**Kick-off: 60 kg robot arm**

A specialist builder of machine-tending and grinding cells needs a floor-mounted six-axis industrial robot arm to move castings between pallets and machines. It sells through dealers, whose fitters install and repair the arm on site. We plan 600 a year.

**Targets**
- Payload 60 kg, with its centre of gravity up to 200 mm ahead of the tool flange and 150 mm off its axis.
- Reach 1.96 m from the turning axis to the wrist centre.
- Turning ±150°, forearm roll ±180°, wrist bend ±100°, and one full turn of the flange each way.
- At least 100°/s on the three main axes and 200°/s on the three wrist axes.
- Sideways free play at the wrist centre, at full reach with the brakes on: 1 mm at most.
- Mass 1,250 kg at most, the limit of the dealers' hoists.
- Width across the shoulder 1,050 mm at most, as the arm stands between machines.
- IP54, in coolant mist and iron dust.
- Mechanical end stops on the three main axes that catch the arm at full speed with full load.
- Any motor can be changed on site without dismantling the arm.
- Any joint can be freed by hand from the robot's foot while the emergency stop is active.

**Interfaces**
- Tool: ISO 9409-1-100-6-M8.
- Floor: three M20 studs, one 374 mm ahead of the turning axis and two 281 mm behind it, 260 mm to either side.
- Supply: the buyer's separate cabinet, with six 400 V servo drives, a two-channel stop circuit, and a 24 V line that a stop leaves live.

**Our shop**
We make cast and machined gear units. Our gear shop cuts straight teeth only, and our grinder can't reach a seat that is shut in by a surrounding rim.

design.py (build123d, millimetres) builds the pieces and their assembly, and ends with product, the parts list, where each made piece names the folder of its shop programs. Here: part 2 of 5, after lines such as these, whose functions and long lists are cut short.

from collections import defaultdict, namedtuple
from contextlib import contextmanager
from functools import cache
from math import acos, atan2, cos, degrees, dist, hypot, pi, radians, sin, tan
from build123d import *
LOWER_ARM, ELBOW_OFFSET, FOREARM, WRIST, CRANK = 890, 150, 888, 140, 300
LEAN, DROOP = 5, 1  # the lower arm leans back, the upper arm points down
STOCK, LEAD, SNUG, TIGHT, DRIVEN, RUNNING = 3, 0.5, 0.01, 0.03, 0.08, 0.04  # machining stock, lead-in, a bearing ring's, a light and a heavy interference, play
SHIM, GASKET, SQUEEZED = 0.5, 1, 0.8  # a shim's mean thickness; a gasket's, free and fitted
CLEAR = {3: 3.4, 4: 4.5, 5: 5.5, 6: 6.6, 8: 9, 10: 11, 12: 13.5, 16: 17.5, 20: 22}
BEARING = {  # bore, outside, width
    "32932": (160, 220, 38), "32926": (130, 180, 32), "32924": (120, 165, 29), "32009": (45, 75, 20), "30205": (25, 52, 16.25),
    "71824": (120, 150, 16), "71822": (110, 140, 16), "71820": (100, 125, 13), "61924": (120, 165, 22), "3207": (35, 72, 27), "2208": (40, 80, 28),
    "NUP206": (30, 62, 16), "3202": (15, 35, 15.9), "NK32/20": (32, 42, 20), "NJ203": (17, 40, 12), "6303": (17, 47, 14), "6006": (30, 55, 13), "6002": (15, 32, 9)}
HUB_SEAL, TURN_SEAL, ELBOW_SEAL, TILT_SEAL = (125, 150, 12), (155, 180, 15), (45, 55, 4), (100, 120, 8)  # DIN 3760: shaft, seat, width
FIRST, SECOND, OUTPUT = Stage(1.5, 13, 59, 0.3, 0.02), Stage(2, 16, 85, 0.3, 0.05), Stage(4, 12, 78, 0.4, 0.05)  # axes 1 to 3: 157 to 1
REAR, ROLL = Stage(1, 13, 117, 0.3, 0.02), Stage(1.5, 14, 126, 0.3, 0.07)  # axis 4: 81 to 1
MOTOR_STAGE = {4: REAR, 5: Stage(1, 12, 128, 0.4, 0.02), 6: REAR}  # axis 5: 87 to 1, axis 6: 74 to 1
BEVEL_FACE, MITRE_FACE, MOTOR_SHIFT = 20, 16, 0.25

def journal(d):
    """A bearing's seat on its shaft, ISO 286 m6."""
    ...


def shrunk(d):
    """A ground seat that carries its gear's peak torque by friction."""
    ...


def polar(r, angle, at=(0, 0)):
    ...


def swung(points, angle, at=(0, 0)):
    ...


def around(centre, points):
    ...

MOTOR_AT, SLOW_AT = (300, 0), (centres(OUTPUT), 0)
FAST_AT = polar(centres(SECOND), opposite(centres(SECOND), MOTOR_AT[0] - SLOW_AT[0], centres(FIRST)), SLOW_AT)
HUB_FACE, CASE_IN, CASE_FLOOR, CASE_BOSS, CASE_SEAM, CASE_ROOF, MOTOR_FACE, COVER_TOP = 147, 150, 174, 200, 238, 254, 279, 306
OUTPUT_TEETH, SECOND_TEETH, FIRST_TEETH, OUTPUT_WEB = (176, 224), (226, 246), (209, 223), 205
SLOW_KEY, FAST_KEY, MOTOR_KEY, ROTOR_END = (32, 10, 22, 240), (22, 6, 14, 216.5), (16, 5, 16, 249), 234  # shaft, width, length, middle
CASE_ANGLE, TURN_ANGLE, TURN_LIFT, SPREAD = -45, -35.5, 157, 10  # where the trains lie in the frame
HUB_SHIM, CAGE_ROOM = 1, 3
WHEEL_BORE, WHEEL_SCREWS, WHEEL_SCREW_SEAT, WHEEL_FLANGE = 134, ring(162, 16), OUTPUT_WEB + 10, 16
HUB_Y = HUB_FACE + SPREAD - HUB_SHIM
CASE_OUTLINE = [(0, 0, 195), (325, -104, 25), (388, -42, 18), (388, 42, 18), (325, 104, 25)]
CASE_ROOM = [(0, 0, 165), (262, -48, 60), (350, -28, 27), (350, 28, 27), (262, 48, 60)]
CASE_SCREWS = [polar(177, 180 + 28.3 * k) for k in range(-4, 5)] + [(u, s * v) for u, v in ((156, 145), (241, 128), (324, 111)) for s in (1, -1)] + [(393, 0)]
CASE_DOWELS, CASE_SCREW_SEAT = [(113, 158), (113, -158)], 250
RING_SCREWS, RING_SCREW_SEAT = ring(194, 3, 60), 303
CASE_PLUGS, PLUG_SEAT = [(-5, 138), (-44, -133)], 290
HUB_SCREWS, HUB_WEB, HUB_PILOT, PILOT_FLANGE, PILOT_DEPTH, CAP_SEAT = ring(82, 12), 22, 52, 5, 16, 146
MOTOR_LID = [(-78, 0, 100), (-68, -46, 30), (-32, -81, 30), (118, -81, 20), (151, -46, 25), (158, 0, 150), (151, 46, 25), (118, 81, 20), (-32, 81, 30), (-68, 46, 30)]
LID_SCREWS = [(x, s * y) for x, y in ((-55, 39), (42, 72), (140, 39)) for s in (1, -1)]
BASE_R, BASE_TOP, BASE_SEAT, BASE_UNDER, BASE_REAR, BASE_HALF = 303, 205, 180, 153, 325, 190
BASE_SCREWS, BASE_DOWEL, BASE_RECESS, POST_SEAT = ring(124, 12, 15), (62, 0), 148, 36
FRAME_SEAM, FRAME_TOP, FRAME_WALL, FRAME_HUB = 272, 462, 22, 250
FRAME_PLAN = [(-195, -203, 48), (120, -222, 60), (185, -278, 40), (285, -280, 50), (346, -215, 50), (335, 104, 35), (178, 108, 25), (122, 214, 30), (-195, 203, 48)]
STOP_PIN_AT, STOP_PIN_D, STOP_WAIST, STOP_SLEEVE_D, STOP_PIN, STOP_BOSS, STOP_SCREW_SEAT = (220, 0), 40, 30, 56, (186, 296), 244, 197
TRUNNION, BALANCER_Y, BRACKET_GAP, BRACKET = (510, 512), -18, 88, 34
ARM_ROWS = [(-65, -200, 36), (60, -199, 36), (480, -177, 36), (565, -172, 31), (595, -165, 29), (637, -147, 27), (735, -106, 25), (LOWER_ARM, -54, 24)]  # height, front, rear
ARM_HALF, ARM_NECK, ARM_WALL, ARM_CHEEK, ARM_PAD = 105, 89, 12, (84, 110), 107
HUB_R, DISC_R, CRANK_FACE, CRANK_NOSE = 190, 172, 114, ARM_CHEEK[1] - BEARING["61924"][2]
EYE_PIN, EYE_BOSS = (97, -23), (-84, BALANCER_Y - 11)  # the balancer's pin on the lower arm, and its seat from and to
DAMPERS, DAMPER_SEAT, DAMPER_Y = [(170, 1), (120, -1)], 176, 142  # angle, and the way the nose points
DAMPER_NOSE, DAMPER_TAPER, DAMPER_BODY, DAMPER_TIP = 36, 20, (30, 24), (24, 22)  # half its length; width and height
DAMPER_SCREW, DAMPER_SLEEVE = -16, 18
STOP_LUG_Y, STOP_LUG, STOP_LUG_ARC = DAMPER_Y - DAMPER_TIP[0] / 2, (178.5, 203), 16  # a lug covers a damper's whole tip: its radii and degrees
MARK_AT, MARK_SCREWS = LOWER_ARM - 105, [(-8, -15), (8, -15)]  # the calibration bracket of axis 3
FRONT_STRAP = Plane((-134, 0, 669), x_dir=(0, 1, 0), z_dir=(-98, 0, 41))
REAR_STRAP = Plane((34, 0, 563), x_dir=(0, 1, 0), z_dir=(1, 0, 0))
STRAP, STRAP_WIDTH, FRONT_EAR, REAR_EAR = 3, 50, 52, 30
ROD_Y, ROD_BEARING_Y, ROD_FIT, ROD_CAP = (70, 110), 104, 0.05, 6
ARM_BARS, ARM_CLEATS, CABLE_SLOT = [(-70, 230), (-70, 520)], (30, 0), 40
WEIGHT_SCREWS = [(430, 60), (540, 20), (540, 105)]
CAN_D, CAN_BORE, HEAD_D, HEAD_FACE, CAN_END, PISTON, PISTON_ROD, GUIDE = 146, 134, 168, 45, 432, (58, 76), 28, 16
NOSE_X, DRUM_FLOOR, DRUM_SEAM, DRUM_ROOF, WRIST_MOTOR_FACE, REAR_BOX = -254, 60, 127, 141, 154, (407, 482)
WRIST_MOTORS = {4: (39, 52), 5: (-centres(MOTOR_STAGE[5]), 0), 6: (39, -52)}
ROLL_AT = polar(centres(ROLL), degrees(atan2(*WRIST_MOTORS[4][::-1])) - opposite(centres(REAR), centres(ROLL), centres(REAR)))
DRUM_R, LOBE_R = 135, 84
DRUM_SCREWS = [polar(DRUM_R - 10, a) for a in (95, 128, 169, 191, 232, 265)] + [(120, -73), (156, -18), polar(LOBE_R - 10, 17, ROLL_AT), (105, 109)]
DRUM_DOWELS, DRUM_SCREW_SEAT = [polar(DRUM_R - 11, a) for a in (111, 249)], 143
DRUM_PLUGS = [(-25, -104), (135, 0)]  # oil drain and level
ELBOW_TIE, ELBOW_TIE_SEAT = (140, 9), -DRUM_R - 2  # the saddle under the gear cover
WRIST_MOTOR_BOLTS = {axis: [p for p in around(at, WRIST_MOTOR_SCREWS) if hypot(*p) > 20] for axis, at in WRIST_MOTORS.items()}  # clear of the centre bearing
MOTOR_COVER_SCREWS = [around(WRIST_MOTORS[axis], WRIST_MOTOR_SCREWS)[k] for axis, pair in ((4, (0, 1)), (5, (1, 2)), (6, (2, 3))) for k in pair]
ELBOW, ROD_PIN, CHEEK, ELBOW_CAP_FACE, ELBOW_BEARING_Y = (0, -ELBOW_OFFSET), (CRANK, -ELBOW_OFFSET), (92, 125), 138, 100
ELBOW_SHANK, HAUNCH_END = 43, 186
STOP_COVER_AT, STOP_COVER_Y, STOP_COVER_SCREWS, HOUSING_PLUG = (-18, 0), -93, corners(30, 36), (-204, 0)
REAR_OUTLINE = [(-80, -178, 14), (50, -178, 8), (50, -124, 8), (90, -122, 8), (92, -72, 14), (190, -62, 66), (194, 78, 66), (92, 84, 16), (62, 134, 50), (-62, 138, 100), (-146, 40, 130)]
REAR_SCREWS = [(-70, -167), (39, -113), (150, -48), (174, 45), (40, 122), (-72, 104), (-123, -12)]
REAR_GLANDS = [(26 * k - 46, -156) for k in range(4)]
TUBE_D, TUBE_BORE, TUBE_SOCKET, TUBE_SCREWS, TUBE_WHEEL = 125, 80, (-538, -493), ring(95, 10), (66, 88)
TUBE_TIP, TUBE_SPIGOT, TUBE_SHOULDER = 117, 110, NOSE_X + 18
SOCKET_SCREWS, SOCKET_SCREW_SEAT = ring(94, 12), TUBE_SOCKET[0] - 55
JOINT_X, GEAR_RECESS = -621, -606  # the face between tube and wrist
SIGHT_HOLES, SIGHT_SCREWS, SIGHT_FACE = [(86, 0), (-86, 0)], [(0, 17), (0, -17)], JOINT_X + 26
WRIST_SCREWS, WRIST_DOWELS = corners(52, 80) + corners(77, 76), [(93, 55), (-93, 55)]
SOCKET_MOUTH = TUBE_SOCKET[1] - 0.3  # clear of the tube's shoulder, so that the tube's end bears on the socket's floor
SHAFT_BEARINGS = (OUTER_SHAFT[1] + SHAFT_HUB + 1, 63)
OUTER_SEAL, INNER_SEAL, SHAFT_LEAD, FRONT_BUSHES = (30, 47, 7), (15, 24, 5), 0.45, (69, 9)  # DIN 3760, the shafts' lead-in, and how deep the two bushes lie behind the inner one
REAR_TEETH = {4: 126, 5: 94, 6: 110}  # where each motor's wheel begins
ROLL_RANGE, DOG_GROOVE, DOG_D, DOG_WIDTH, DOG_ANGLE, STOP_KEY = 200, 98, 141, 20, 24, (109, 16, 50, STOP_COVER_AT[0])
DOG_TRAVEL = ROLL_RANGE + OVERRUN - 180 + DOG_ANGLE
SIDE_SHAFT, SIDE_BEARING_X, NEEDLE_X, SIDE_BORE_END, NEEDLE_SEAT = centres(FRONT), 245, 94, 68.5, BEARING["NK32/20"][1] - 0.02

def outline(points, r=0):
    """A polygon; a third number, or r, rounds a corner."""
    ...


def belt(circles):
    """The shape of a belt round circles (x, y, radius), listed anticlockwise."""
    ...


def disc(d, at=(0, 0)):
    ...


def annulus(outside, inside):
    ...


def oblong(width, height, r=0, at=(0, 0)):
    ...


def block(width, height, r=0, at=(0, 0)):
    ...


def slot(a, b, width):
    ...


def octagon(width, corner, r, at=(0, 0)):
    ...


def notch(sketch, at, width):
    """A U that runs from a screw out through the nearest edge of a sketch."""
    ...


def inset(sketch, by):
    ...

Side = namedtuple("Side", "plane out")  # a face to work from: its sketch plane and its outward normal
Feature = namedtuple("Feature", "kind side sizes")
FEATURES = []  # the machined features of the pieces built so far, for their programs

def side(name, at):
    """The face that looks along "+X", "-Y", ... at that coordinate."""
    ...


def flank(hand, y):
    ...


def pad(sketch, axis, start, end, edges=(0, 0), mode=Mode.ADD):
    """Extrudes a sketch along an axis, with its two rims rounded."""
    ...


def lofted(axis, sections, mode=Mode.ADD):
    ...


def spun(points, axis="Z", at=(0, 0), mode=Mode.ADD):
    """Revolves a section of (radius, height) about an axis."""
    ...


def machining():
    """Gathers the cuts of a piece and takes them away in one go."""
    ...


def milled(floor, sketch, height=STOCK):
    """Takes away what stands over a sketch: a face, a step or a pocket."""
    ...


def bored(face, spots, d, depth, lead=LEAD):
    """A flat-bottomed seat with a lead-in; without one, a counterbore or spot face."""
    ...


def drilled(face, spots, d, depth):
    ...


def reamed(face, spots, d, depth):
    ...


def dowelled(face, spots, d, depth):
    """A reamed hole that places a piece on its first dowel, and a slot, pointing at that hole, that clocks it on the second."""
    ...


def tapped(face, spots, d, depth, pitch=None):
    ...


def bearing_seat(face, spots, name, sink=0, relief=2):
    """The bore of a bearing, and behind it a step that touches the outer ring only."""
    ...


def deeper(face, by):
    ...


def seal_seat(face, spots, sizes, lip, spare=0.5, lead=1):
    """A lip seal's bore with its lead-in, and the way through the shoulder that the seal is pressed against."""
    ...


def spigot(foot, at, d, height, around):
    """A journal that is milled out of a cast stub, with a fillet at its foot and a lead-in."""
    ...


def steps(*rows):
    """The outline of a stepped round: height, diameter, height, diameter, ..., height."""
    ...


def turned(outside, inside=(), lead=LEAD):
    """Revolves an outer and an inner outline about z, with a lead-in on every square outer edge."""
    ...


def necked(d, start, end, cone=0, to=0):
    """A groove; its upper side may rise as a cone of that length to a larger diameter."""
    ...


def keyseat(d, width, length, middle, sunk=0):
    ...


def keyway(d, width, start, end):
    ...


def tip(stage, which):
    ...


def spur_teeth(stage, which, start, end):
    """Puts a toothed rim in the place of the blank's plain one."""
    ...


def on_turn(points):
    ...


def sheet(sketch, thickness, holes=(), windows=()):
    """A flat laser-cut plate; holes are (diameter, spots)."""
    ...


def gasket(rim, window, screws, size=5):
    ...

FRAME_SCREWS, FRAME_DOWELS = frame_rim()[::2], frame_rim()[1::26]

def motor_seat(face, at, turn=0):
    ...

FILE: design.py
@cache
def bottom_cover_casting():
    plan, floor = outline(FRAME_PLAN), FRAME_SEAM - 12
    with BuildPart() as cover:
        pad(plan, "Z", 247, FRAME_SEAM + STOCK, (3, 0))
        pad(inset(plan, FRAME_WALL + 2), "Z", floor, FRAME_SEAM + 5, mode=Mode.SUBTRACT)
        spun([(0, 189), (119, 189, 6), (158, 250), (0, 250)])
        with PolarLocations(0, 18, 10):
            add(pad(outline([(110, 196), (132, 196), (176, 250), (110, 250)]), "Y", -6, 6, (2, 2), Mode.PRIVATE))
        pad(outline([(-190, 250), (-222, 250), (-232, 240), (-250, 240), (-236, 271), (-190, 271)], 2), "Y", -24, 24)  # the calibration pointer of axis 1
        spun([(0, STOP_BOSS), (36, STOP_BOSS), (36, STOP_PIN[1] + 8, 8), (14, STOP_PIN[1] + 16, 4), (13, STOP_PIN[1] + 26), (0, STOP_PIN[1] + 26)], at=STOP_PIN_AT)
        for at, d in zip(on_turn([SLOW_AT, FAST_AT]), (82, 64)):  # the bearing bosses, and their ribs to the stop pin's
            spun([(0, 255), (d / 2 + 5, 255), (d / 2, CASE_FLOOR + TURN_LIFT + STOCK), (0, CASE_FLOOR + TURN_LIFT + STOCK)], at=at)
            pad(slot(at, STOP_PIN_AT, 14), "Z", 255, STOP_PIN[1], (0, 3))
        pad(disc(34, on_turn([SLOW_AT])[0]), "Z", FRAME_SEAM - 4, CASE_FLOOR + TURN_LIFT + STOCK, (6, 0), Mode.SUBTRACT)
        pad(disc(STOP_PIN_D - 2 * STOCK, STOP_PIN_AT), "Z", STOP_BOSS, STOP_PIN[1] - STOCK, mode=Mode.SUBTRACT)
        spun([(0, 185), *steps(185, 174, 190.5, TURN_SEAL[0] + 6, 196, TURN_SEAL[1] - 2 * STOCK, 211 + STOCK, 220 - 2 * STOCK, FRAME_HUB + STOCK, 240, 280), (0, 280)], mode=Mode.SUBTRACT)
        add([Pos(x, y) * Rot(0, 0, heading) * pad(block(28, 30, 6), "Z", 240, floor, mode=Mode.PRIVATE) - pad(inset(plan, FRAME_WALL - 1), "Z", 235, 270, mode=Mode.PRIVATE) for x, y, heading in FRAME_SCREWS], mode=Mode.SUBTRACT)
    return cover.part


def make_bottom_cover():
    seam, hub, bosses = side("+Z", FRAME_SEAM), side("+Z", FRAME_HUB), side("+Z", CASE_FLOOR + TURN_LIFT)
    with BuildPart() as cover, machining():
        add(bottom_cover_casting())
        milled(seam, Face(inset(outline(FRAME_PLAN), -8).outer_wire(), [belt([*on_turn([(*SLOW_AT, 50), (*FAST_AT, 42)]), (*STOP_PIN_AT, 40)]).outer_wire()]))
        drilled(seam, FRAME_SCREWS, CLEAR[8], 13)
        dowelled(seam, FRAME_DOWELS, 10, 16)
        milled(hub, disc(238))
        bearing_seat(hub, [(0, 0)], "32932", SHIM, CAGE_ROOM)
        seal_seat(deeper(hub, BEARING["32932"][2] + SHIM + CAGE_ROOM), [(0, 0)], TURN_SEAL, 2.5)
        for at, name in zip(on_turn([SLOW_AT, FAST_AT]), ("30205", "NJ203")):
            milled(bosses, disc(100, at))
            bearing_seat(bosses, [at], name, SHIM)
        bored(side("-Z", FRAME_SEAM - 12), FRAME_SCREWS, 16, 2, 0)
        bored(side("-Z", STOP_BOSS), [STOP_PIN_AT], STOP_PIN_D, STOP_PIN[1] - STOP_BOSS)
        tapped(side("-Z", STOP_PIN[1]), [STOP_PIN_AT], 10, 15)
    return cover.part


def make_stop_pin():  # holds the drive's peak torque; in a crash its waist bends, at 45 kN, before a casting breaks
    with BuildPart() as stop:
        turned([*steps(STOP_PIN[0], STOP_WAIST, STOP_BOSS - 10), *steps(STOP_BOSS - 2, STOP_PIN_D - RUNNING, STOP_PIN[1])], [*steps(STOP_PIN[0], 18, STOP_SCREW_SEAT), (0, STOP_SCREW_SEAT), (0, STOP_PIN[1])], 1)
        for face in (side("-Z", STOP_SCREW_SEAT), side("+Z", STOP_PIN[1])):
            drilled(face, [(0, 0)], CLEAR[10], 52)
    return stop.part


def make_stop_sleeve():  # the buffer of axis 1
    return tube(STOP_SLEEVE_D, STOP_WAIST, 0, 44)


def handed(points, hand):
    return [(p[0], hand * p[1]) for p in points]


@cache
def gearcase_cover_casting(hand):
    tail = outline([(30, -190), (342, -125, 24), (405, -50, 17), (405, 50, 17), (342, 125, 24), (30, 190)])
    crown = outline([(30, -166), (330, -102, 14), (386, -42, 10), (386, 42, 10), (330, 102, 14), (30, 166)])
    with BuildPart() as cover:
        pad(belt(CASE_OUTLINE), "Z", CASE_SEAM - STOCK, 251)
        spun([(0, 245), (194, 245), (194, 254, 4), (140, 285, 200), (82, COVER_TOP), (0, COVER_TOP)])
        lofted("Z", [(250.5, tail), (271, crown)])
        pad(octagon(162, 26, 10, MOTOR_AT), "Z", 260, MOTOR_FACE + STOCK)
        pad(outline([(225, -58), (225, 58), (146, 24, 10), (146, -24, 10)]), "Z", 260, MOTOR_FACE - 1, (0, 2))
        pad(disc(46, SLOW_AT), "Z", 260, MOTOR_FACE + 2, (0, 1.5))
        for at in RING_SCREWS:
            pad(disc(20, at), "Z", 280, RING_SCREW_SEAT + 2)
        for at in handed(CASE_PLUGS, hand):
            pad(disc(32, at), "Z", 265, PLUG_SEAT + 2)
        add([pad(notch(belt(CASE_OUTLINE), at, 27 if at[0] < 390 else 22), "Z", CASE_SCREW_SEAT + 1.5, MOTOR_FACE, mode=Mode.PRIVATE) for at in CASE_SCREWS], mode=Mode.SUBTRACT)
        # Hollow inside, with the bearing bosses
        pad(belt([(x, y, r - (5 if x else 7)) for x, y, r in CASE_ROOM]), "Z", CASE_SEAM - 5, CASE_ROOF + 2, (0, 6), Mode.SUBTRACT)
        spun([(110, 250), (156, 250), (152, 262, 6), (110, 282, 6)], mode=Mode.SUBTRACT)
        for at, d in zip(handed([(0, 0), SLOW_AT, FAST_AT], hand), (218, 80, 62)):
            pad(disc(d, at), "Z", CASE_ROOF - STOCK, 268)
        spun([(0, 240), *steps(240, 165 - 2 * STOCK, 280, CAP_SEAT - 2 * STOCK, 310), (0, 310)], mode=Mode.SUBTRACT)
    return cover.part


def gearcase_cover(hand):
    seam, roof = side("-Z", CASE_SEAM), side("-Z", CASE_ROOF)
    with BuildPart() as cover, machining():
        add(gearcase_cover_casting(hand))
        milled(seam, block(700, 480, at=(105, 0)))
        drilled(seam, CASE_SCREWS, CLEAR[10], 15)
        dowelled(seam, CASE_DOWELS, 10, 11)
        for at, name, d in zip(handed([(0, 0), SLOW_AT, FAST_AT], hand), ("32924", "30205", "NJ203"), (230, 92, 74)):
            milled(roof, disc(d, at))
            bearing_seat(roof, [at], name, SHIM, 4 if name == "32924" else 1)
        bored(side("+Z", COVER_TOP), [(0, 0)], 157, 2, 0)
        bored(side("+Z", COVER_TOP - 2), [(0, 0)], CAP_SEAT, 17)
        drilled(roof, RING_SCREWS, CLEAR[6], 50)
        motor_seat(side("+Z", MOTOR_FACE), MOTOR_AT)
        bored(side("+Z", CASE_SCREW_SEAT + 1.5), CASE_SCREWS, 20, 1.5, 0)
        bored(side("+Z", RING_SCREW_SEAT + 2), RING_SCREWS, 22, 3, 0)
        bored(side("+Z", PLUG_SEAT + 4), handed(CASE_PLUGS, hand), 34, 4, 0)
        tapped(side("+Z", PLUG_SEAT), handed(CASE_PLUGS, hand), 20, 28, 1.5)
    return cover.part


def make_left_gearcase_cover():
    return gearcase_cover(1)


def make_right_gearcase_cover():
    return gearcase_cover(-1)


def make_shoulder_cap():  # a blade gets under its flange's edge
    with BuildPart() as cap:
        turned(steps(290, CAP_SEAT + DRIVEN, COVER_TOP - 2, 152, COVER_TOP + 1), [(67, 290), (67, 302), (0, 302), (0, COVER_TOP + 1)], 1)
    return cap.part


def make_bearing_ring():  # keeps the outer ring in the gearcase cover
    with BuildPart() as keeper:
        add(sheet(disc(212), 6, [(156, [(0, 0)])]))
        tapped(side("+Z", 6), RING_SCREWS, 6, 8)
    return keeper.part


def make_motor_lid_gasket():
    return gasket(MOTOR_LID, oblong(168, 116, 24, (42, 0)), LID_SCREWS)


def make_motor_lid():
    return sheet(outline(MOTOR_LID), 4, [(CLEAR[5], LID_SCREWS)])


# ---------------------------------------------------------------- The main gear trains
def make_turn_wheel():
    foot, hub = BASE_SEAT - TURN_LIFT, FRAME_HUB - TURN_LIFT
    with BuildPart() as wheel:  # each seal's track lies below its bearing's seat, behind a 20 degree lead
        turned([*steps(foot, BASE_RECESS, foot + 5.5), *steps(foot + 15, TURN_SEAL[0], hub - 39, journal(160), hub, 176, OUTPUT_TEETH[0], tip(OUTPUT, "wheel"), OUTPUT_TEETH[1], 144,
                                                              CASE_ROOF, journal(130), 287, HUB_SEAL[0], 295), (60, 302)], steps(foot, 100, 302))
        spur_teeth(OUTPUT, "wheel", *OUTPUT_TEETH)
        tapped(side("-Z", foot), BASE_SCREWS, 12, 27)
        reamed(side("-Z", foot), [BASE_DOWEL], 10, 16)
    return wheel.part


def make_shoulder_shaft():
    flange = OUTPUT_TEETH[1] + WHEEL_FLANGE
    with BuildPart() as shaft:
        turned([(59.5, HUB_FACE), *steps(HUB_FACE + 8, HUB_SEAL[0], CASE_BOSS - 33, journal(130), CASE_BOSS + 1, WHEEL_BORE + TIGHT, OUTPUT_TEETH[1], 182, flange, 133, CASE_ROOF, journal(120), 284)],
               steps(HUB_FACE, HUB_PILOT, HUB_FACE + HUB_WEB, 103, 272, 110, 284))
        drilled(side("-Z", HUB_FACE), HUB_SCREWS, CLEAR[12], HUB_WEB + 1)
        tapped(side("+Z", flange), WHEEL_SCREWS, 10, WHEEL_FLANGE + 3)
    return shaft.part


def make_shoulder_wheel():  # dished over its bearing; sixteen screws of 50 kN carry 7.8 kNm at a friction of 0.12
    with BuildPart() as wheel:
        turned(steps(OUTPUT_TEETH[0], tip(OUTPUT, "wheel"), OUTPUT_TEETH[1]), steps(OUTPUT_TEETH[0], 268, CASE_BOSS, WHEEL_BORE, OUTPUT_TEETH[1]))
        spur_teeth(OUTPUT, "wheel", *OUTPUT_TEETH)
        milled(side("-Z", OUTPUT_WEB), annulus(262, 144), OUTPUT_WEB - CASE_BOSS)
        bored(side("-Z", OUTPUT_WEB), WHEEL_SCREWS, 17, WHEEL_SCREW_SEAT - OUTPUT_WEB, 0)
        drilled(side("-Z", WHEEL_SCREW_SEAT), WHEEL_SCREWS, CLEAR[10], OUTPUT_TEETH[1] - WHEEL_SCREW_SEAT + 1)
    return wheel.part


def make_hub_pilot():  # centres the arm or the crank on its shaft, lies under the hub screws' heads, and has a thread for the puller
    start, web = HUB_FACE - HUB_SHIM - PILOT_DEPTH + 1, HUB_FACE + HUB_WEB
    with BuildPart() as pilot:
        turned([(HUB_PILOT / 2 - 1.5, start), *steps(start + 4, HUB_PILOT - RUNNING / 2, web, 102, web + PILOT_FLANGE)])
        drilled(side("+Z", web + PILOT_FLANGE), HUB_SCREWS, CLEAR[12], PILOT_FLANGE + 1)
        tapped(side("+Z", web + PILOT_FLANGE), [(0, 0)], 12, 24)
    return pilot.part


def make_slow_shaft():
    with BuildPart() as shaft:
        turned(steps(158, journal(25), CASE_FLOOR, 32, 175.5, tip(OUTPUT, "pinion"), SECOND_TEETH[0], shrunk(32), CASE_ROOF, journal(25), 270))
        spur_teeth(OUTPUT, "pinion", 175.5, SECOND_TEETH[0])
        keyseat(*SLOW_KEY)
    return shaft.part


def make_fast_shaft():
    start, end = SECOND_TEETH[0] - 1, SECOND_TEETH[1] + 1
    with BuildPart() as shaft:
        turned(steps(162, journal(17), CASE_FLOOR, 21, FIRST_TEETH[0] - 1, 22 + TIGHT, start, tip(SECOND, "pinion"), end, 24, CASE_ROOF, journal(17), 266))
        spur_teeth(SECOND, "pinion", start, end)
        keyseat(*FAST_KEY)
    return shaft.part


def keyed_gear(stage, which, teeth, hub, hub_d, bore, key):
    """A spur gear with its teeth and its hub between two heights each."""
    with BuildPart() as wheel:
        turned((steps(hub[0], hub_d, teeth[0]) if hub[0] < teeth[0] else []) + steps(teeth[0], tip(stage, which), teeth[1])
               + (steps(teeth[1], hub_d, hub[1]) if hub[1] > teeth[1] else []), steps(hub[0], bore, hub[1]), 0.3)
        spur_teeth(stage, which, *teeth)
        keyway(bore, key, *hub)
    return wheel.part


def make_slow_wheel():
    return keyed_gear(SECOND, "wheel", SECOND_TEETH, (SECOND_TEETH[0], CASE_ROOF - 2), 54, 32, 10)


def make_fast_wheel():
    return keyed_gear(FIRST, "wheel", FIRST_TEETH, (FIRST_TEETH[0], SECOND_TEETH[0] - 1), 38, 22, 6)


def make_motor_pinion():
    start, end = FIRST_TEETH[0] - 1, FIRST_TEETH[1] + 3
    with BuildPart() as pinion:
        turned(steps(start, tip(FIRST, "pinion"), end, 16 + SNUG, ROTOR_END + 30))
        spur_teeth(FIRST, "pinion", start, end)
        keyseat(*MOTOR_KEY)
        drilled(side("-Z", start), [(0, 0)], CLEAR[6], 57)
    return pinion.part


# ================================================================ Lower arm, crank and tie rod
def arm_sections(wall=0):
    half = lambda z: ARM_HALF if not wall else (ARM_HALF if z < 580 else ARM_NECK) - wall
    return [(z, block(rear - front - 2 * wall, 2 * half(z), 18 - wall / 2, ((front + rear) / 2, 0))) for z, front, rear in ARM_ROWS]


def damper_seats(hand, turn=0):
    """The faces that carry a hub's two dampers; x points along each damper's nose."""
    seats = []
    for angle, nose in DAMPERS:
        (x, z), (tx, tz) = polar(1, angle + turn), polar(nose, angle + turn + 90)
        seats.append(Side(Plane((x * DAMPER_SEAT, hand * DAMPER_Y, z * DAMPER_SEAT), (tx, 0, tz), (x, 0, z)), Vector(x, 0, z)))
    return seats


def stop_disc(hand, start, turn=0):
    """A hub's disc, with the two pads of its dampers and, between them, the lug that backs both."""
    pad(disc(2 * DISC_R), "Y", hand * start, hand * (HUB_Y - 1), (0, 3))
    pad(disc(136), "Y", hand * 130, hand * (HUB_Y + STOCK))
    backs = [swung([(160, -nose * (DAMPER_NOSE + 0.3)), (DAMPER_SEAT + DAMPER_BODY[1] - 2, -nose * (DAMPER_NOSE + 0.3), 3)], angle) for angle, nose in DAMPERS]
    pad(outline(swung([*backs[0], (*polar(204, (DAMPERS[0][0] + DAMPERS[1][0]) / 2), 150), *backs[1][::-1]], turn)), "Y", hand * 120, hand * (HUB_Y - 1), (2, 2))
    for angle, nose in DAMPERS:  # a pad falls away under the damper's nose, where the frame's lug follows
        seat = [(154, -DAMPER_NOSE - 3), (DAMPER_SEAT, -DAMPER_NOSE - 3), (DAMPER_SEAT, 10), (DISC_R, DAMPER_NOSE), (154, DAMPER_NOSE)]
        pad(outline(swung(handed(seat, nose), angle + turn)), "Y", hand * (DAMPER_Y - 15), hand * (DAMPER_Y + 12))


def hub_cores(hand, floor):
    spun([(70, hand * HUB_Y), (76, hand * floor, 8), (142, hand * floor, 8), (148, hand * HUB_Y)], "Y", mode=Mode.SUBTRACT)
    pad(disc(HUB_PILOT - 2 * STOCK), "Y", hand * 30, hand * 170, mode=Mode.SUBTRACT)


def strap_screw(strap, ear):
    spot = strap.from_local_coords((0, 0, -ear))
    return (spot.X, spot.Z)


STRAP_SCREWS = [strap_screw(FRONT_STRAP, FRONT_EAR), strap_screw(REAR_STRAP, REAR_EAR)]

@cache
def lower_arm_casting():
    scoop = outline([(60, 130), (60, 420), (-48, 285, 60)])
    with BuildPart() as room:
        lofted("Z", [(-80, arm_sections(ARM_WALL)[0][1]), *arm_sections(ARM_WALL)[1:]])
        pad(inset(scoop, -ARM_WALL), "Y", -120, -30 + ARM_WALL, mode=Mode.SUBTRACT)
        pad(block(2 * ARM_CHEEK[0], 250, 20, (0, 20)), "X", 0, 60)  # way for the balancer's rod and the cables
        pad(slot((0, 782), (0, 852), 96), "X", -130, -20)  # front window
        pad(block(128, 110, 20, (0, 795)), "X", -10, 60)  # cable window
        pad(outline([(-80, -90), (80, -90), (80, -62, 10), (36, -22, 14), (-36, -22, 14), (-80, -62, 10)]), "X", -220, -150)
    with BuildPart() as arm:
        lofted("Z", arm_sections())
        pad(outline([(-192, -30), (-203, -30), (-202, 60), (-180, 480), (-175, 566), (-168, 596), (-151, 632), (-140, 632), (-160, 560)]), "Y", -4, 4)  # parting bead
        for hand in (1, -1):
            shoulder = [outline([(-190, z + 75), (60, z - 135), (60, 960), (-190, 960)]) for z in (745, 712)]
            lofted("Y", [(hand * ARM_NECK, shoulder[0]), (hand * (ARM_HALF + 1), shoulder[1])], Mode.SUBTRACT)
            pad(outline([(-170, 160), (28, 270), (28, 344), (-170, 230)], 4), "Y", hand * 96, hand * (ARM_HALF + 3), (0, 2))
            pad(outline([(-112, 640), (-60, 588), (-22, 540), (16, 540), (14, 592), (-92, 690)], 6), "Y", hand * 95, hand * (ARM_PAD + 1.5))
        pad(scoop, "Y", -120, -30, mode=Mode.SUBTRACT)
        pad(disc(110, (0, LOWER_ARM)), "Y", -ARM_NECK - STOCK, ARM_NECK + STOCK)
        pad(block(40, 60, 4, (-66, 448)), "X", 26, 46, (0, 2))  # for the user's cable bracket
        add(room.part, mode=Mode.SUBTRACT)
        for hand in (1, -1):  # the elbow's bosses
            pad(disc(76, (0, LOWER_ARM)), "Y", 0, hand * 80)
            pad(disc(ELBOW_SHANK - 2 * STOCK, (0, LOWER_ARM)), "Y", hand * 51, hand * 100, mode=Mode.SUBTRACT)
        # A flared slot between the bosses lets the harness bend freely near the elbow's axis
        flare = [(0, CABLE_SLOT / 2), (44, CABLE_SLOT / 2, 16), (72, CABLE_SLOT)]
        sector = outline(around((0, LOWER_ARM), [(-40, -80), (80, -80), (80, 80), (-4, 80), (-4, 6, 18), (-40, 6)]))
        add(spun([(r, -y, *rest) for r, y, *rest in flare] + flare[::-1], "Y", (0, LOWER_ARM), Mode.PRIVATE).solid() & pad(sector, "Y", -60, 60, mode=Mode.PRIVATE), mode=Mode.SUBTRACT)
        pad(disc(2 * HUB_R), "Y", -ARM_CHEEK[0], -ARM_CHEEK[1], (4, 4))
        rod_way = outline([(-200, -200), (104, -200), (104, -75, 30), (127, -45, 30), (127, 0, 30), (104, 30, 30), (104, 200), (-200, 200)])  # lets the tie rod reach its buffer
        pad((disc(2 * HUB_R) & rod_way).face(), "Y", ARM_CHEEK[0], ARM_CHEEK[1] - 1, (4, 4))
        stop_disc(-1, ARM_CHEEK[1] - 2, LEAN)
        pad(disc(130), "Y", -85, -44, (0, 6))
        pad(annulus(194, 168), "Y", -85, -44, (0, 4))
        pad(disc(194), "Y", 44, ARM_CHEEK[1] + STOCK, (6, 0))
        for hand in (1, -1):
            rib = pad(outline([(60, hand * 84), (60, hand * 52), (100, hand * 52), (183, hand * 80), (183, hand * 84)]), "Z", -6, 6, mode=Mode.PRIVATE)
            add([Rot(0, angle, 0) * rib for angle in (70, 105, 140, 175)])
        spun([(0, EYE_BOSS[0]), (36, EYE_BOSS[0]), (27, EYE_BOSS[1]), (0, EYE_BOSS[1])], "Y", EYE_PIN)
        spun([(0, 40), (62, 40), (62, 66), (73, 78), (73, 120), (0, 120)], "Y", mode=Mode.SUBTRACT)
        hub_cores(-1, ARM_CHEEK[1] + 4)
        pad(disc(18, EYE_PIN), "Y", 40, 120, mode=Mode.SUBTRACT)  # lets the eye's screw and its key in
        for spot, cleat in zip(ARM_BARS, ARM_CLEATS):  # the harness is tied to these
            pad(disc(14, spot), "Y", -ARM_HALF + 8, ARM_HALF - 8)
            pad(disc(16, (spot[0], cleat)), "Z", spot[1] - 30, spot[1] + 30, (3, 3))
    return arm.part


def hub_holes(hand):
    milled(flank(hand, HUB_Y), disc(170))
    tapped(flank(hand, HUB_Y), HUB_SCREWS, 12, 25)
    bored(flank(hand, HUB_Y), [(0, 0)], HUB_PILOT, PILOT_DEPTH)


def make_lower_arm():
    top = [(0, LOWER_ARM)]
    with BuildPart() as arm, machining():
        add(lower_arm_casting())
        hub_holes(-1)
        milled(flank(1, ARM_CHEEK[1]), disc(228))
        bearing_seat(flank(1, ARM_CHEEK[1]), [(0, 0)], "61924", 2)  # the outer ring floats
        drilled(flank(-1, ARM_CHEEK[1] + 4), [EYE_PIN], 36, ARM_CHEEK[1] + 4 + EYE_BOSS[0])
        reamed(side("-Y", EYE_BOSS[0]), [EYE_PIN], 25, EYE_BOSS[1] - EYE_BOSS[0] + 1)
        for hand in (1, -1):
            milled(flank(hand, ARM_NECK + 1), disc(140, top[0]))
            bored(flank(hand, ARM_NECK + 1), top, ELBOW_SHANK, 42)
            tapped(flank(hand, ARM_NECK - 41), top, 12, 19)
            milled(flank(hand, ARM_PAD), block(180, 200, 12, (-48, 615)))
            tapped(flank(hand, ARM_PAD), STRAP_SCREWS, 8, 18)
        tapped(flank(-1, ARM_NECK), around((0, MARK_AT), MARK_SCREWS), 5, 8)
        for seat in damper_seats(-1, LEAN):
            tapped(seat, [(DAMPER_SCREW, 0)], 6, 14)
    return arm.part


def make_eye_pin():
    with BuildPart() as pin:
        turned(steps(EYE_BOSS[0] - 6, 34, EYE_BOSS[0], 25 + TIGHT, BALANCER_Y - 8, journal(20), BALANCER_Y + 7.5))
        tapped(side("+Z", BALANCER_Y + 7.5), [(0, 0)], 8, 16)
    return pin.part


def make_calibration_bracket():  # angle 40 x 25 x 3; the arm housing's finger lines up with it
    with BuildPart() as bracket:
        pad(outline([(0, 0), (40, 0), (40, 3), (3, 3), (3, 25), (0, 25)]), "X", -15, 15)
        drilled(side("-Y", 0), handed(MARK_SCREWS, -1), CLEAR[5], 4)
    return bracket.part


CRANK_ARM = [(100, -95), (330, -42, 60), (400, 18, 30), (470, 6, 20), (520, -22, 20), (578, -10, 20), (572, 140, 20), (390, 92, 40), (300, 56, 100), (100, 95)]


@cache
def crank_casting():
    with BuildPart() as crank:
        stop_disc(1, CRANK_FACE)
        pad(outline(CRANK_ARM), "Y", CRANK_FACE + 1, HUB_Y - 5, (3, 3))
        pad((outline(CRANK_ARM) & disc(480)).face(), "Y", CRANK_FACE - 2, CRANK_FACE + 5, (1.5, 0))  # makes up for the groove that passes the stop lugs
        pad((annulus(2 * STOP_LUG[1] + 8, 2 * DISC_R + 2) & block(200, 220, at=(150, 0))).face(), "Y", STOP_LUG_Y - 3, HUB_Y, (3, 0), Mode.SUBTRACT)
        pad(belt([(*at, 24) for at in WEIGHT_SCREWS]), "Y", 130, HUB_Y + STOCK)
        pad(disc(130), "Y", CRANK_NOSE - STOCK, CRANK_FACE + 2)
        rod_stub((CRANK, 0))
        hub_cores(1, CRANK_FACE + 26)
    return crank.part


def rod_stub(at):
    """The tie rod's journals are in one piece with the crank and the arm housing"""
    bore, _, width = BEARING["2208"]
    spun([(0, CRANK_FACE + 4), (33, CRANK_FACE + 4), (27, ROD_BEARING_Y + 4), *steps(ROD_BEARING_Y + 4, 54, ROD_BEARING_Y - STOCK, bore + 2 * STOCK, ROD_BEARING_Y - width - 2)[1:], (0, ROD_BEARING_Y - width - 2)], "Y", at)


def rod_journal(at):
    bore, _, width = BEARING["2208"]
    end = side("-Y", ROD_BEARING_Y - width + 0.5)
    milled(end, disc(76, at))
    spigot(side("-Y", ROD_BEARING_Y), at, journal(bore), width - 0.5, 60)
    tapped(end, [at], 10, 21)


def make_crank():
    with BuildPart() as crank, machining():
        add(crank_casting())
        hub_holes(1)
        milled(flank(1, HUB_Y), belt([(*at, 40) for at in WEIGHT_SCREWS]))
        drilled(flank(1, HUB_Y), WEIGHT_SCREWS, CLEAR[16], 42)
        milled(side("-Y", CRANK_NOSE), disc(160))
        spigot(side("-Y", ARM_CHEEK[1]), (0, 0), journal(120), ARM_CHEEK[1] - CRANK_NOSE, 140)
        rod_journal((CRANK, 0))
        bored(side("-Y", CRANK_FACE + 1), WEIGHT_SCREWS, 26, 16, 0)
        for seat in damper_seats(1):
            tapped(seat, [(DAMPER_SCREW, 0)], 6, 14)
    return crank.part


@cache
def counterweight_casting():
    front = [(518, -100, 10), (452, -8, 6), (398, 4, 6), (344, 82, 6), (328, 110, 6)]
    inner = outline([*front, (606, 260, 6), (664, 150, 240), (672, 20, 240), (656, -48, 12)])
    outer = outline([*front, (556, 230, 6), (622, 130, 240), (636, 20, 240), (624, -44, 12)])
    with BuildPart() as weight:
        lofted("Y", [(CRANK_FACE + 5, inner), (205, outer)])
        fillet(weight.faces().sort_by(Axis.Y)[-1].edges(), 4)
        pad(outline([(300, 60), (560, 130, 12), (540, 260), (300, 260)]), "Y", CRANK_FACE, CRANK_FACE + 17, mode=Mode.SUBTRACT)
        pad(outline([(300, -130), (420, -130), (490, -36, 10), (590, -30, 20), (584, 154, 20), (300, 78)]), "Y", CRANK_FACE, HUB_Y - 2, mode=Mode.SUBTRACT)
    return weight.part


def make_counterweight():
    with BuildPart() as weight, machining():
        add(counterweight_casting())
        milled(side("-Y", HUB_Y), belt([(*at, 27) for at in WEIGHT_SCREWS]), 2)
        tapped(side("-Y", HUB_Y), WEIGHT_SCREWS, 16, 34)
    return weight.part


@cache
def tie_rod_casting():
    rear = [(46, 0), (52, 170, 200), (59, 285, 120), (40, 365, 120), (38, 590, 200), (46, 670, 200), (47, LOWER_ARM)]
    front = [(-30, 860), (-74, 832, 6), (-66, 802, 6), (-3, 768, 25), (0, 670, 120), (-12, 590, 120), (-7, 365, 120), (12, 285, 120), (6, 130, 200), (-30, 20)]
    flute = [(18, 80, 8), (38, 80, 8), (48, 285, 90), (30, 363, 90), (28, 590, 90), (36, 670, 90), (36, 812, 11), (10, 812, 11), (10, 670, 90), (-2, 590, 90), (3, 367, 90), (22, 287, 90)]
    with BuildPart() as rod:
        pad(outline(rear + front), "Y", ROD_Y[0] + 1, ROD_Y[1] - 1, (4, 4))
        pad(outline(flute), "Y", ROD_Y[0], ROD_Y[0] + 7, (0, 4), Mode.SUBTRACT)
        pad(outline(flute), "Y", ROD_Y[1], ROD_Y[1] - 7, (0, 4), Mode.SUBTRACT)
        for z in (0, LOWER_ARM):
            pad(disc(98, (0, z)), "Y", ROD_Y[0] - STOCK, ROD_Y[1], (0, 3))
            pad(disc(71, (0, z)), "Y", 60, 120, mode=Mode.SUBTRACT)
    return rod.part


def make_tie_rod():
    with BuildPart() as rod, machining():
        add(tie_rod_casting())
        for z in (0, LOWER_ARM):
            milled(side("-Y", ROD_Y[0]), disc(124, (0, z)))
        bored(side("-Y", ROD_Y[0]), [(0, 0), (0, LOWER_ARM)], BEARING["2208"][1] - ROD_FIT, ROD_BEARING_Y - ROD_Y[0])
    return rod.part


def make_rod_cap():  # clamps the bearing's inner ring on its journal
    return sheet(disc(50), ROD_CAP, [(CLEAR[10], [(0, 0)])])


def make_elbow_shaft():  # its screw draws it onto the shims that set the bearing's preload; the thread in its head takes a puller
    with BuildPart() as shaft:
        turned([*steps(50, ELBOW_SHANK + TIGHT + SNUG, ARM_NECK + 1.5), *steps(ARM_NECK + 5, journal(45), ELBOW_BEARING_Y + 20, 54, 127)], steps(50, CLEAR[12], 113, 18.5, 127), 1)
        tapped(side("+Z", 127), [(0, 0)], 20, 9, 1.5)
    return shaft.part


def make_elbow_cap():  # drilled and pulled to open the joint, and then renewed
    with BuildPart() as cap:
        turned(steps(129, 90 + DRIVEN, 135), lead=1)
    return cap.part


def make_damper():  # cast polyurethane of 95 Shore A; the drive's rated torque presses its tip with 18 MPa
    (width, height), (narrow, low) = DAMPER_BODY, DAMPER_TIP
    shoulder, lean = DAMPER_NOSE - DAMPER_TAPER, (width - narrow) / 2
    with BuildPart() as damper:
        pad(block(width, height, at=(0, height / 2)), "X", -DAMPER_NOSE, DAMPER_NOSE)
        for way in ("+Z", "-Z"):
            for hand in (1, -1):
                wedge = [(shoulder - DAMPER_TAPER, width / 2 + lean), (DAMPER_NOSE + DAMPER_TAPER, narrow / 2 - lean), (DAMPER_NOSE + DAMPER_TAPER, 45), (shoulder - DAMPER_TAPER, 45)]
                milled(side(way, height / 2), outline(handed(wedge, hand)), height / 2)
        milled(side("+Z", DAMPER_SLEEVE), block(52, 15, 3.2, (-23, 0)), height - DAMPER_SLEEVE)
        drilled(side("+Z", DAMPER_SLEEVE), [(DAMPER_SCREW, 0)], 10, DAMPER_SLEEVE + 1)
        milled(damper_slope(), block(70, 70), height - low + 1)
    return damper.part


def damper_slope():
    out = Vector(DAMPER_BODY[1] - DAMPER_TIP[1], 0, DAMPER_TAPER).normalized()
    return Side(Plane((DAMPER_NOSE, 0, DAMPER_TIP[1]), (0, 1, 0), out), out)


def make_damper_plate():
    return sheet(block(36, 14, 2), 3, [(CLEAR[6], [(0, 0)])])


def strap(ear):
    """A U of sheet that straddles the lower arm; z = 0 lies on the arm."""
    inside, bend, leg = ARM_PAD, 5, ear + 24
    with BuildPart() as band:
        pad(outline([(-inside - STRAP, -leg), (-inside, -leg), (-inside, 0, bend), (inside, 0, bend), (inside, -leg), (inside + STRAP, -leg),
                     (inside + STRAP, STRAP, bend + STRAP), (-inside - STRAP, STRAP, bend + STRAP)]), "Y", -STRAP_WIDTH / 2, STRAP_WIDTH / 2)
        fillet(band.edges().filter_by(Axis.X).group_by(Axis.Z)[0], 8)
        pad(disc(CLEAR[8], (0, -ear)), "X", -120, 120, mode=Mode.SUBTRACT)
    FEATURES.append(Feature("strap", None, dict(inside=inside, bend=bend, leg=leg, ear=ear)))
    return band.part


def make_front_strap():
    return strap(FRONT_EAR)


def make_rear_strap():
    return strap(REAR_EAR)


def make_buffer():
    with BuildPart() as buffer:
        lofted("Z", [(0, block(184, 48, 2)), (20, block(164, 44, 2))])
    return buffer.part


# ================================================================ Balancer
def make_balancer_head():
    with BuildPart() as head:
        turned([(HEAD_D / 2 - 12, -76), (HEAD_D / 2 - 2, -70), (HEAD_D / 2 - 2, -58), (HEAD_D / 2, -56), (HEAD_D / 2, HEAD_FACE - 6), (HEAD_D / 2 - 6, HEAD_FACE), *steps(HEAD_FACE, CAN_BORE - 0.4, HEAD_FACE + 8)], lead=1)
        reamed(side("+Z", HEAD_FACE + 8), [(0, 0)], GUIDE - TIGHT, 33)
        drilled(side("+Z", HEAD_FACE + 8), [(-45, 0)], 17, 130)  # vent, and the way for the jack that holds the springs during fitting
        for hand in (1, -1):
            milled(flank(hand, 80), block(84, 84, 12), 5)
            bored(flank(hand, 80), [(0, 0)], 34, 30)
        bored(side("+X", HEAD_D / 2), [(0, -4)], 66, 8, 0)
    return head.part


def tube(d, bore, start, end):
    with BuildPart() as length:
        with BuildSketch(Plane.XY.offset(start)):
            Circle(d / 2)
            if bore:
                Circle(bore / 2, mode=Mode.SUBTRACT)
        extrude(amount=end - start)
    FEATURES.append(Feature("saw", None, dict(d=d, bore=bore, start=start, end=end)))
    return length.part


def make_balancer_tube():
    return tube(CAN_D, CAN_BORE, HEAD_FACE, CAN_END + 6)


def make_balancer_end():
    with BuildPart() as end:
        turned([*steps(CAN_END, CAN_BORE - 0.4, CAN_END + 6, CAN_D, CAN_END + 16), (CAN_D / 2 - 4, CAN_END + 20)], steps(CAN_END, 32, CAN_END + 20))
    return end.part


def make_piston():
    with BuildPart() as piston:
        turned(steps(PISTON[0], CAN_BORE - 3, PISTON[1], 65, PISTON[1] + 16), steps(PISTON[0], GUIDE + 2, PISTON[1] - 4, PISTON_ROD + 0.1, PISTON[1] + 16))
    return piston.part


def make_piston_rod():
    with BuildPart() as rod:
        add(tube(PISTON_ROD, 18, PISTON[1] - 4, 578))
        tapped(side("+Z", 578), [(0, 0)], 20, 32, 1.5)
    return rod.part


def make_guide_bar():
    return tube(GUIDE, 0, HEAD_FACE - 25, 230)


SPRINGS = {"Outer spring": (16, 128, 10, 404), "Inner spring": (12, 92, 14, 410)}  # wire, outside, working coils, free length
SPRING_WIRE = "oil-tempered FDSiCr to EN 10270-2, 1550 MPa"  # shot peened; the outer spring is wound right-handed and the inner left-handed, so that they can't mesh


def spring(name):
    wire, outside = SPRINGS[name][:2]
    return tube(outside, outside - 2 * wire, 0, CAN_END - PISTON[1])


def make_outer_spring():
    return spring("Outer spring")


def make_inner_spring():
    return spring("Inner spring")


def make_trunnion_pin():
    with BuildPart() as pin:
        turned(steps(54, 30 - RUNNING, 82.2, 40 + DRIVEN, BRACKET_GAP + BRACKET, 66, BRACKET_GAP + BRACKET + 2, 86, BRACKET_GAP + BRACKET + 7), lead=1)  # a puller's claws go under the head
    return pin.part


# ================================================================ Upper arm
def drum(less=0):
    return belt([(x, y, r - less) for x, y, r in ((0, 0, DRUM_R), (52, 8, 116), (*ROLL_AT, LOBE_R), (56, 20, 112))])


def dog_wedge(angle):
    """What lies between the stop key's flanks, when it stands at this angle to either side of -x."""
    apex = (-STOP_KEY[1] / 2 / sin(radians(angle)), 0)
    return outline([apex, polar(100, 180 - angle, apex), (-150, 0), polar(100, 180 + angle, apex)])


@cache
def arm_housing_casting():
    lever = outline([(0, -136), (100, -134, 10), (124, -122, 10), (352, -92, 50), (356, -192, 46), (122, -243, 80), (0, -217)])
    cheek = belt([(-228, 0, 4), (*ELBOW, 68), (58, 0, 4)])
    section = outline([(-80, 6), (-86, -16, 10), (-CHEEK[1], -85, 10), (-CHEEK[1], -230), (-CHEEK[0], -230), (-CHEEK[0], -90, 10), (-66, -52),
                       (66, -52), (CHEEK[0], -90, 10), (CHEEK[0], -230), (CHEEK[1], -230), (CHEEK[1], -85, 10), (86, -16, 10), (80, 6)])
    with BuildPart() as housing:
        pad(section, "X", -240, 80)
        pad(outline([(-240, -50), (-240, -98), (-112, -98, 8), (-92, -50)]), "Y", -95, 95)  # the web between the cheeks
        pad(cheek, "Y", -CHEEK[1], CHEEK[1], (4, 4), Mode.INTERSECT)
        spun([(0, NOSE_X - STOCK), (86, NOSE_X - STOCK), (87, 40), (0, 40)], "X")
        lofted("X", [(24, drum(52)), (62, drum()), (DRUM_SEAM + STOCK, drum())])
        pad(lever, "Y", CRANK_FACE, 137, (3, 3))
        pad(outline([(74, -148, 4), (104, -146, 10), (127, -134, 10), (340, -106, 28), (343, -183, 28), (122, -230, 50), (66, -218, 4)]), "Y", 134, 140, mode=Mode.SUBTRACT)
        # The tie rod pulls beside the lever, so a haunch braces the lever's inner face to the cheek, as far as the rod's swing leaves room
        haunch = outline([(0, -106), (66, -106), (68, -134, 24), (112, -128, 40), (HAUNCH_END, -118), (HAUNCH_END, -186), (92, -228, 60), (0, -211)])
        slope = outline([(0, CHEEK[0]), (90, CHEEK[0], 80), (HAUNCH_END, CRANK_FACE), (HAUNCH_END, CHEEK[1]), (0, CHEEK[1])])
        add(pad(haunch, "Y", *CHEEK, mode=Mode.PRIVATE) & pad(slope, "Z", -240, -100, mode=Mode.PRIVATE))
        rod_stub(ROD_PIN)
        for hand in (1, -1):
            pad(disc(110, ELBOW), "Y", hand * 110, hand * (ELBOW_CAP_FACE + 2), (0, 6))
        pad(block(20, 56, 2, (0, ELBOW[1] - 74)), "Y", -115, -129, (1, 1))  # the calibration finger of axis 3
        spun([(0, -150), *steps(-150, 68, -103, 45, 103, 68, 150), (0, 150)], "Y", ELBOW, Mode.SUBTRACT)
        pad(block(96, 92, 8, (STOP_COVER_AT[0] - 8, 0)), "Y", STOP_COVER_Y - 2, -60)
        for z in (-34, 34):
            pad(disc(22, (-78, z)), "Y", STOP_COVER_Y + 1, -60, (3, 0))
        pad(disc(22, HOUSING_PLUG), "Y", STOP_COVER_Y - 2, -70)
        # Bore for the tube and room for the gears
        pad(disc(130), "X", NOSE_X - 5, 70, mode=Mode.SUBTRACT)
        pad(disc(144), "X", NOSE_X + 45, 25, (5, 5), Mode.SUBTRACT)
        pad(annulus(150, 124) - dog_wedge(DOG_TRAVEL + DOG_ANGLE), "X", STOP_COVER_AT[0] - 16, STOP_COVER_AT[0] + 16)
        pad(drum(20), "X", DRUM_FLOOR + STOCK, DRUM_SEAM + 5, (4, 0), Mode.SUBTRACT)
        pad(block(44, 50, 8, STOP_COVER_AT), "Y", -100, -50, mode=Mode.SUBTRACT)
    return housing.part


def make_arm_housing():
    nose, seam, floor, pads = side("-X", NOSE_X), side("+X", DRUM_SEAM), side("+X", DRUM_FLOOR), side("-Y", STOP_COVER_Y)
    with BuildPart() as housing, machining():
        add(arm_housing_casting())
        for hand in (1, -1):
            face = flank(hand, ELBOW_CAP_FACE)
            milled(face, disc(130, ELBOW), 2)
            bored(face, [ELBOW], 90, 9)
            bearing_seat(flank(hand, ELBOW_CAP_FACE - 9), [ELBOW], "32009", ELBOW_CAP_FACE - 29 - ELBOW_BEARING_Y, 1.5)
            seal_seat(flank(hand, ELBOW_BEARING_Y - 1.5), [ELBOW], ELBOW_SEAL, 2, lead=LEAD)
        rod_journal(ROD_PIN)
        milled(pads, block(112, 100, 11, (STOP_COVER_AT[0] - 8, 2)), 14)
        milled(pads, disc(30, HOUSING_PLUG), 2)
        tapped(pads, around(STOP_COVER_AT, STOP_COVER_SCREWS), 6, 10)
        tapped(pads, [HOUSING_PLUG], 10, 24, 1)
        milled(seam, drum(-4))
        tapped(seam, DRUM_SCREWS, 8, 19)
        reamed(seam, DRUM_DOWELS, 8, 12)
        milled(floor, belt([(0, 0, 80), (*ROLL_AT, 26)]))
        bearing_seat(floor, [(0, 0)], "71822", SHIM, 0)
        bearing_seat(floor, [ROLL_AT], "3202", relief=1)
        milled(nose, disc(200))
        bearing_seat(nose, [(0, 0)], "71824", TUBE_SHOULDER - NOSE_X)
    return housing.part


def make_seal_guard():
    with BuildPart() as guard:
        turned(steps(NOSE_X - 5, 166, NOSE_X, 150 + DRIVEN, NOSE_X + 5), steps(NOSE_X - 5, TUBE_D + 1, NOSE_X + 5), 1)
    return guard.part


@cache
def stop_cover_casting():
    with BuildPart() as cover:
        pad(block(78, 90, 8), "Z", -2, 8, (0, 1.5))
        pad(block(38, 46, 4.5), "Z", 6.5, 8, mode=Mode.SUBTRACT)
        pad(block(41, 47, 8), "Z", STOP_COVER_Y + DOG_D / 2 + 0.5, 0, (2, 0))  # fills the window, so that the dog slides past it
    return cover.part


def make_stop_cover():
    with BuildPart() as cover, machining():
        add(stop_cover_casting())
        milled(side("-Z", 0), (block(130, 140) - block(42, 48, 8.5)).face(), 2)
        drilled(side("-Z", 0), STOP_COVER_SCREWS, CLEAR[6], 9)
    return cover.part


def make_stop_dog():
    return sheet((annulus(DOG_D, DOG_GROOVE + 0.4) & dog_wedge(DOG_ANGLE)).face(), DOG_WIDTH)


@cache
def gear_cover_casting():
    with BuildPart() as cover:
        pad(drum(), "X", DRUM_SEAM - STOCK, WRIST_MOTOR_FACE + STOCK, (0, 6))
        pad(block(16, 22, 3, ELBOW_TIE), "Z", ELBOW_TIE_SEAT, 10 - DRUM_R)
        pad(drum(20), "X", DRUM_SEAM - 5, DRUM_ROOF - 2, mode=Mode.SUBTRACT)
        for at in WRIST_MOTORS.values():
            pad(disc(22, at), "X", DRUM_SEAM, WRIST_MOTOR_FACE + 5, mode=Mode.SUBTRACT)
        for at in DRUM_SCREWS:
            pad(notch(drum(), at, 18), "X", DRUM_SCREW_SEAT + 1.5, WRIST_MOTOR_FACE + 5, mode=Mode.SUBTRACT)
    return cover.part


def make_gear_cover():
    seam, roof, back = side("-X", DRUM_SEAM), side("-X", DRUM_ROOF), side("+X", WRIST_MOTOR_FACE)
    motors = list(WRIST_MOTORS.values())
    with BuildPart() as cover, machining():
        add(gear_cover_casting())
        milled(seam, drum(-20))
        drilled(seam, DRUM_SCREWS, CLEAR[8], 19)
        milled(roof, drum(21), 2)
        dowelled(seam, DRUM_DOWELS, 8, 9)
        bearing_seat(roof, [(0, 0), ROLL_AT], "6002", relief=1)
        bored(side("+X", DRUM_SCREW_SEAT + 1.5), DRUM_SCREWS, 16.5, 1.5, 0)
        milled(back, drum(-20))
        bored(back, motors, 80 + 2 * MOTOR_SHIFT, 3)
        bored(back, motors, 36, 4, 0)  # the spigot's face squeezes the O-ring by 25%
        bored(back, motors, 28, 14, 0)
        tapped(back, sum(WRIST_MOTOR_BOLTS.values(), []), 6, 8.5)
        tapped(back, DRUM_PLUGS, 10, 16, 1)
        tapped(side("-Z", ELBOW_TIE_SEAT), [ELBOW_TIE], 5, 10)
    return cover.part


@cache
def motor_cover_casting():
    shape = outline(REAR_OUTLINE)
    with BuildPart() as cover:
        pad(shape, "X", REAR_BOX[0] + 1, REAR_BOX[1] + STOCK, (5, 0))
        pad(inset(shape, 5), "X", REAR_BOX[0] + 11, REAR_BOX[1] + 5, (2, 0), Mode.SUBTRACT)
        for at in REAR_SCREWS:
            pad(disc(17, at), "X", REAR_BOX[0] + 8, REAR_BOX[1] + STOCK)
        for at in WRIST_MOTORS.values():
            pad(block(96, 96, 6, at), "X", REAR_BOX[0] - 2, REAR_BOX[0] + 5)
            pad(disc(66, at), "X", REAR_BOX[0] - 5, REAR_BOX[0] + 15, mode=Mode.SUBTRACT)
        spun([(0, REAR_BOX[0] + 5), (44, REAR_BOX[0] + 5), (42, REAR_BOX[0] - 3, 2), (24, REAR_BOX[0] - 3), (22, REAR_BOX[0] - 14, 3), (0, REAR_BOX[0] - 14)], "X", (140, 8))
        for at in ((112, 62), (112, -48)):  # bosses for the user's air lines
            spun([(0, REAR_BOX[0] + 5), *steps(REAR_BOX[0] + 5, 20, REAR_BOX[0] - 10, 14, REAR_BOX[0] - 24), (0, REAR_BOX[0] - 24)], "X", at)
    return cover.part


def make_motor_cover():
    front, back = side("-X", REAR_BOX[0]), side("+X", REAR_BOX[1])
    with BuildPart() as cover, machining():
        add(motor_cover_casting())
        milled(back, block(420, 400, at=(25, -20)))
        tapped(back, REAR_SCREWS, 5, 12)
        for at in WRIST_MOTORS.values():
            milled(front, block(104, 104, 11, at), 2)
        tapped(front, MOTOR_COVER_SCREWS, 6, 14)
        tapped(side("-X", REAR_BOX[0] + 1), REAR_GLANDS, 16, 13, 1.5)
        drilled(side("-X", REAR_BOX[0] - 24), [(112, 62), (112, -48)], 7, 14)
    return cover.part


def make_motor_cover_gasket():
    return gasket(REAR_OUTLINE, [(-56, -152, 8), (18, -152, 8), (22, -90, 10), (140, -30, 20), (156, 50, 20), (36, 104, 30), (-56, 90, 30), (-107, 0, 40)], REAR_SCREWS)


def make_motor_cover_lid():
    return sheet(outline(REAR_OUTLINE), 4, [(CLEAR[5], REAR_SCREWS)])


def make_arm_tube():  # the seal's track is hardened, and plunge ground in one holding with the bearing seats
    with BuildPart() as arm_tube:
        turned([*steps(TUBE_SOCKET[0], TUBE_SPIGOT + TIGHT, TUBE_SOCKET[1]), (TUBE_TIP / 2, TUBE_SOCKET[1]), (TUBE_D / 2 - LEAD, NOSE_X - 12),
                *steps(NOSE_X - 10, TUBE_D, TUBE_SHOULDER, journal(120), TUBE_SHOULDER + 18, 118, DRUM_FLOOR - 17, 110, DRUM_FLOOR)],
               steps(TUBE_SOCKET[0], 78, DRUM_FLOOR - 10, TUBE_BORE, DRUM_FLOOR))
        necked(DOG_GROOVE, STOP_KEY[3] - DOG_WIDTH / 2 - 0.3, STOP_KEY[3] + DOG_WIDTH / 2 + 0.3)
        keyseat(*STOP_KEY, sunk=4.5)
        tapped(side("+Z", DRUM_FLOOR), TUBE_SCREWS, 8, 19)
        tapped(side("-Z", TUBE_SOCKET[0]), SOCKET_SCREWS, 8, 18)
    return arm_tube.part


def wrist_flange():
    return outline([(104, -94, 26), (104, 94, 30), (-104, 94, 30), (-104, -94, 26), (-40, -94, 6), (-32, -82, 6), (32, -82, 6), (40, -94, 6)])


def gear_recess():
    return slot((-SIDE_SHAFT, 0), (SIDE_SHAFT, 0), 75)


@cache
def tube_flange_casting():
    back = JOINT_X + 21
    with BuildPart() as flange:
        pad(wrist_flange(), "X", JOINT_X - STOCK, back, (0, 4))
        spun([(0, back - 2), (68, back - 2), (56, back + 10, 14), (56, -546, 3), (61, -544, 2), (61, SOCKET_MOUTH + STOCK), (0, SOCKET_MOUTH + STOCK)], "X")
        pad(block(76, 60, 4, (0, 98)), "X", JOINT_X + 11, back + 1, (2, 0), Mode.SUBTRACT)
        for at in SIGHT_HOLES:
            pad(block(24, 50, 4, at), "X", back - 4, SIGHT_FACE + 2)
        spun([(0, JOINT_X - 5), (20.5, JOINT_X - 5), (20.5, -562), (36, -562, 10), (37, TUBE_SOCKET[0] + STOCK), (52, TUBE_SOCKET[0] + STOCK), (52, -478), (0, -478)], "X", mode=Mode.SUBTRACT)
    return flange.part

def make_tube_flange():  # twelve screws of 25 kN draw the socket's floor onto the tube's end, which lifts at 6 kNm and slips at 1.7 kNm
    joint, mouth = side("-X", JOINT_X), side("+X", SOCKET_MOUTH)
    with BuildPart() as flange, machining():
        add(tube_flange_casting())
        milled(joint, block(260, 240))
        milled(side("-X", GEAR_RECESS), gear_recess(), GEAR_RECESS - JOINT_X)
        bearing_seat(side("-X", GEAR_RECESS), [(0, 0)], "6006", SHAFT_BEARINGS[0] - GEAR_RECESS, 0)
        bored(side("-X", SHAFT_BEARINGS[0] + BEARING["6006"][2]), [(0, 0)], OUTER_SEAL[1], OUTER_SEAL[2] + 1)
        bored(joint, SOCKET_SCREWS, 14, SOCKET_SCREW_SEAT - JOINT_X, 0)
        drilled(side("-X", SOCKET_SCREW_SEAT), SOCKET_SCREWS, CLEAR[8], TUBE_SOCKET[0] - SOCKET_SCREW_SEAT + 0.5)
        drilled(joint, WRIST_SCREWS, CLEAR[10], 22)
        dowelled(joint, WRIST_DOWELS, 8, 12)
        milled(mouth, disc(160), STOCK + 1)
        bored(mouth, [(0, 0)], TUBE_SPIGOT, SOCKET_MOUTH - TUBE_SOCKET[0])
        bored(side("+X", JOINT_X + 21), WRIST_SCREWS, 22, 3, 0)
        drilled(side("-X", GEAR_RECESS), SIGHT_HOLES, 12, 12)
        for at in SIGHT_HOLES:
            milled(side("+X", SIGHT_FACE), block(36, 76, 11, at), 2)
            tapped(side("-X", GEAR_RECESS), around(at, SIGHT_SCREWS), 5, 13)
    return flange.part


def make_sight_cover():  # over a hole through which a side gear's play is felt
    return sheet(block(22, 48, 3), 6, [(CLEAR[5], SIGHT_SCREWS)])


# ---------------------------------------------------------------- Gears and shafts of the upper arm
def make_tube_wheel():
    back = side("+Z", TUBE_WHEEL[1])
    with BuildPart() as wheel:
        turned(steps(DRUM_FLOOR - 8, TUBE_BORE + 2 * SNUG, DRUM_FLOOR, 118, TUBE_WHEEL[0], tip(ROLL, "wheel"), TUBE_WHEEL[1]),
               steps(DRUM_FLOOR - 8, 40, SHAFT_BEARINGS[1] - OUTER_SEAL[2] - 1, OUTER_SEAL[1], SHAFT_BEARINGS[1], 55, TUBE_WHEEL[1]))
        spur_teeth(ROLL, "wheel", *TUBE_WHEEL)
        drilled(back, TUBE_SCREWS, CLEAR[8], 29)
        bored(back, TUBE_SCREWS, 15, 9, 0)
    return wheel.part


def make_roll_shaft():
    with BuildPart() as shaft:
        turned(steps(DRUM_FLOOR - 16, journal(15), DRUM_FLOOR, 18, 65, tip(ROLL, "pinion"), 89, 18, 120, 16 + TIGHT, DRUM_ROOF, journal(15), DRUM_ROOF + 9), lead=0.3)
        spur_teeth(ROLL, "pinion", 65, 89)
        keyseat(16, 5, 16, 130)
    return shaft.part


def rear_wheel(axis, hub, hub_d, bore, key):
    return keyed_gear(MOTOR_STAGE[axis], "wheel", (REAR_TEETH[axis], REAR_TEETH[axis] + 12), hub, hub_d, bore, key)


def make_roll_wheel():
    return rear_wheel(4, (120, 140), 30, 16, 5)
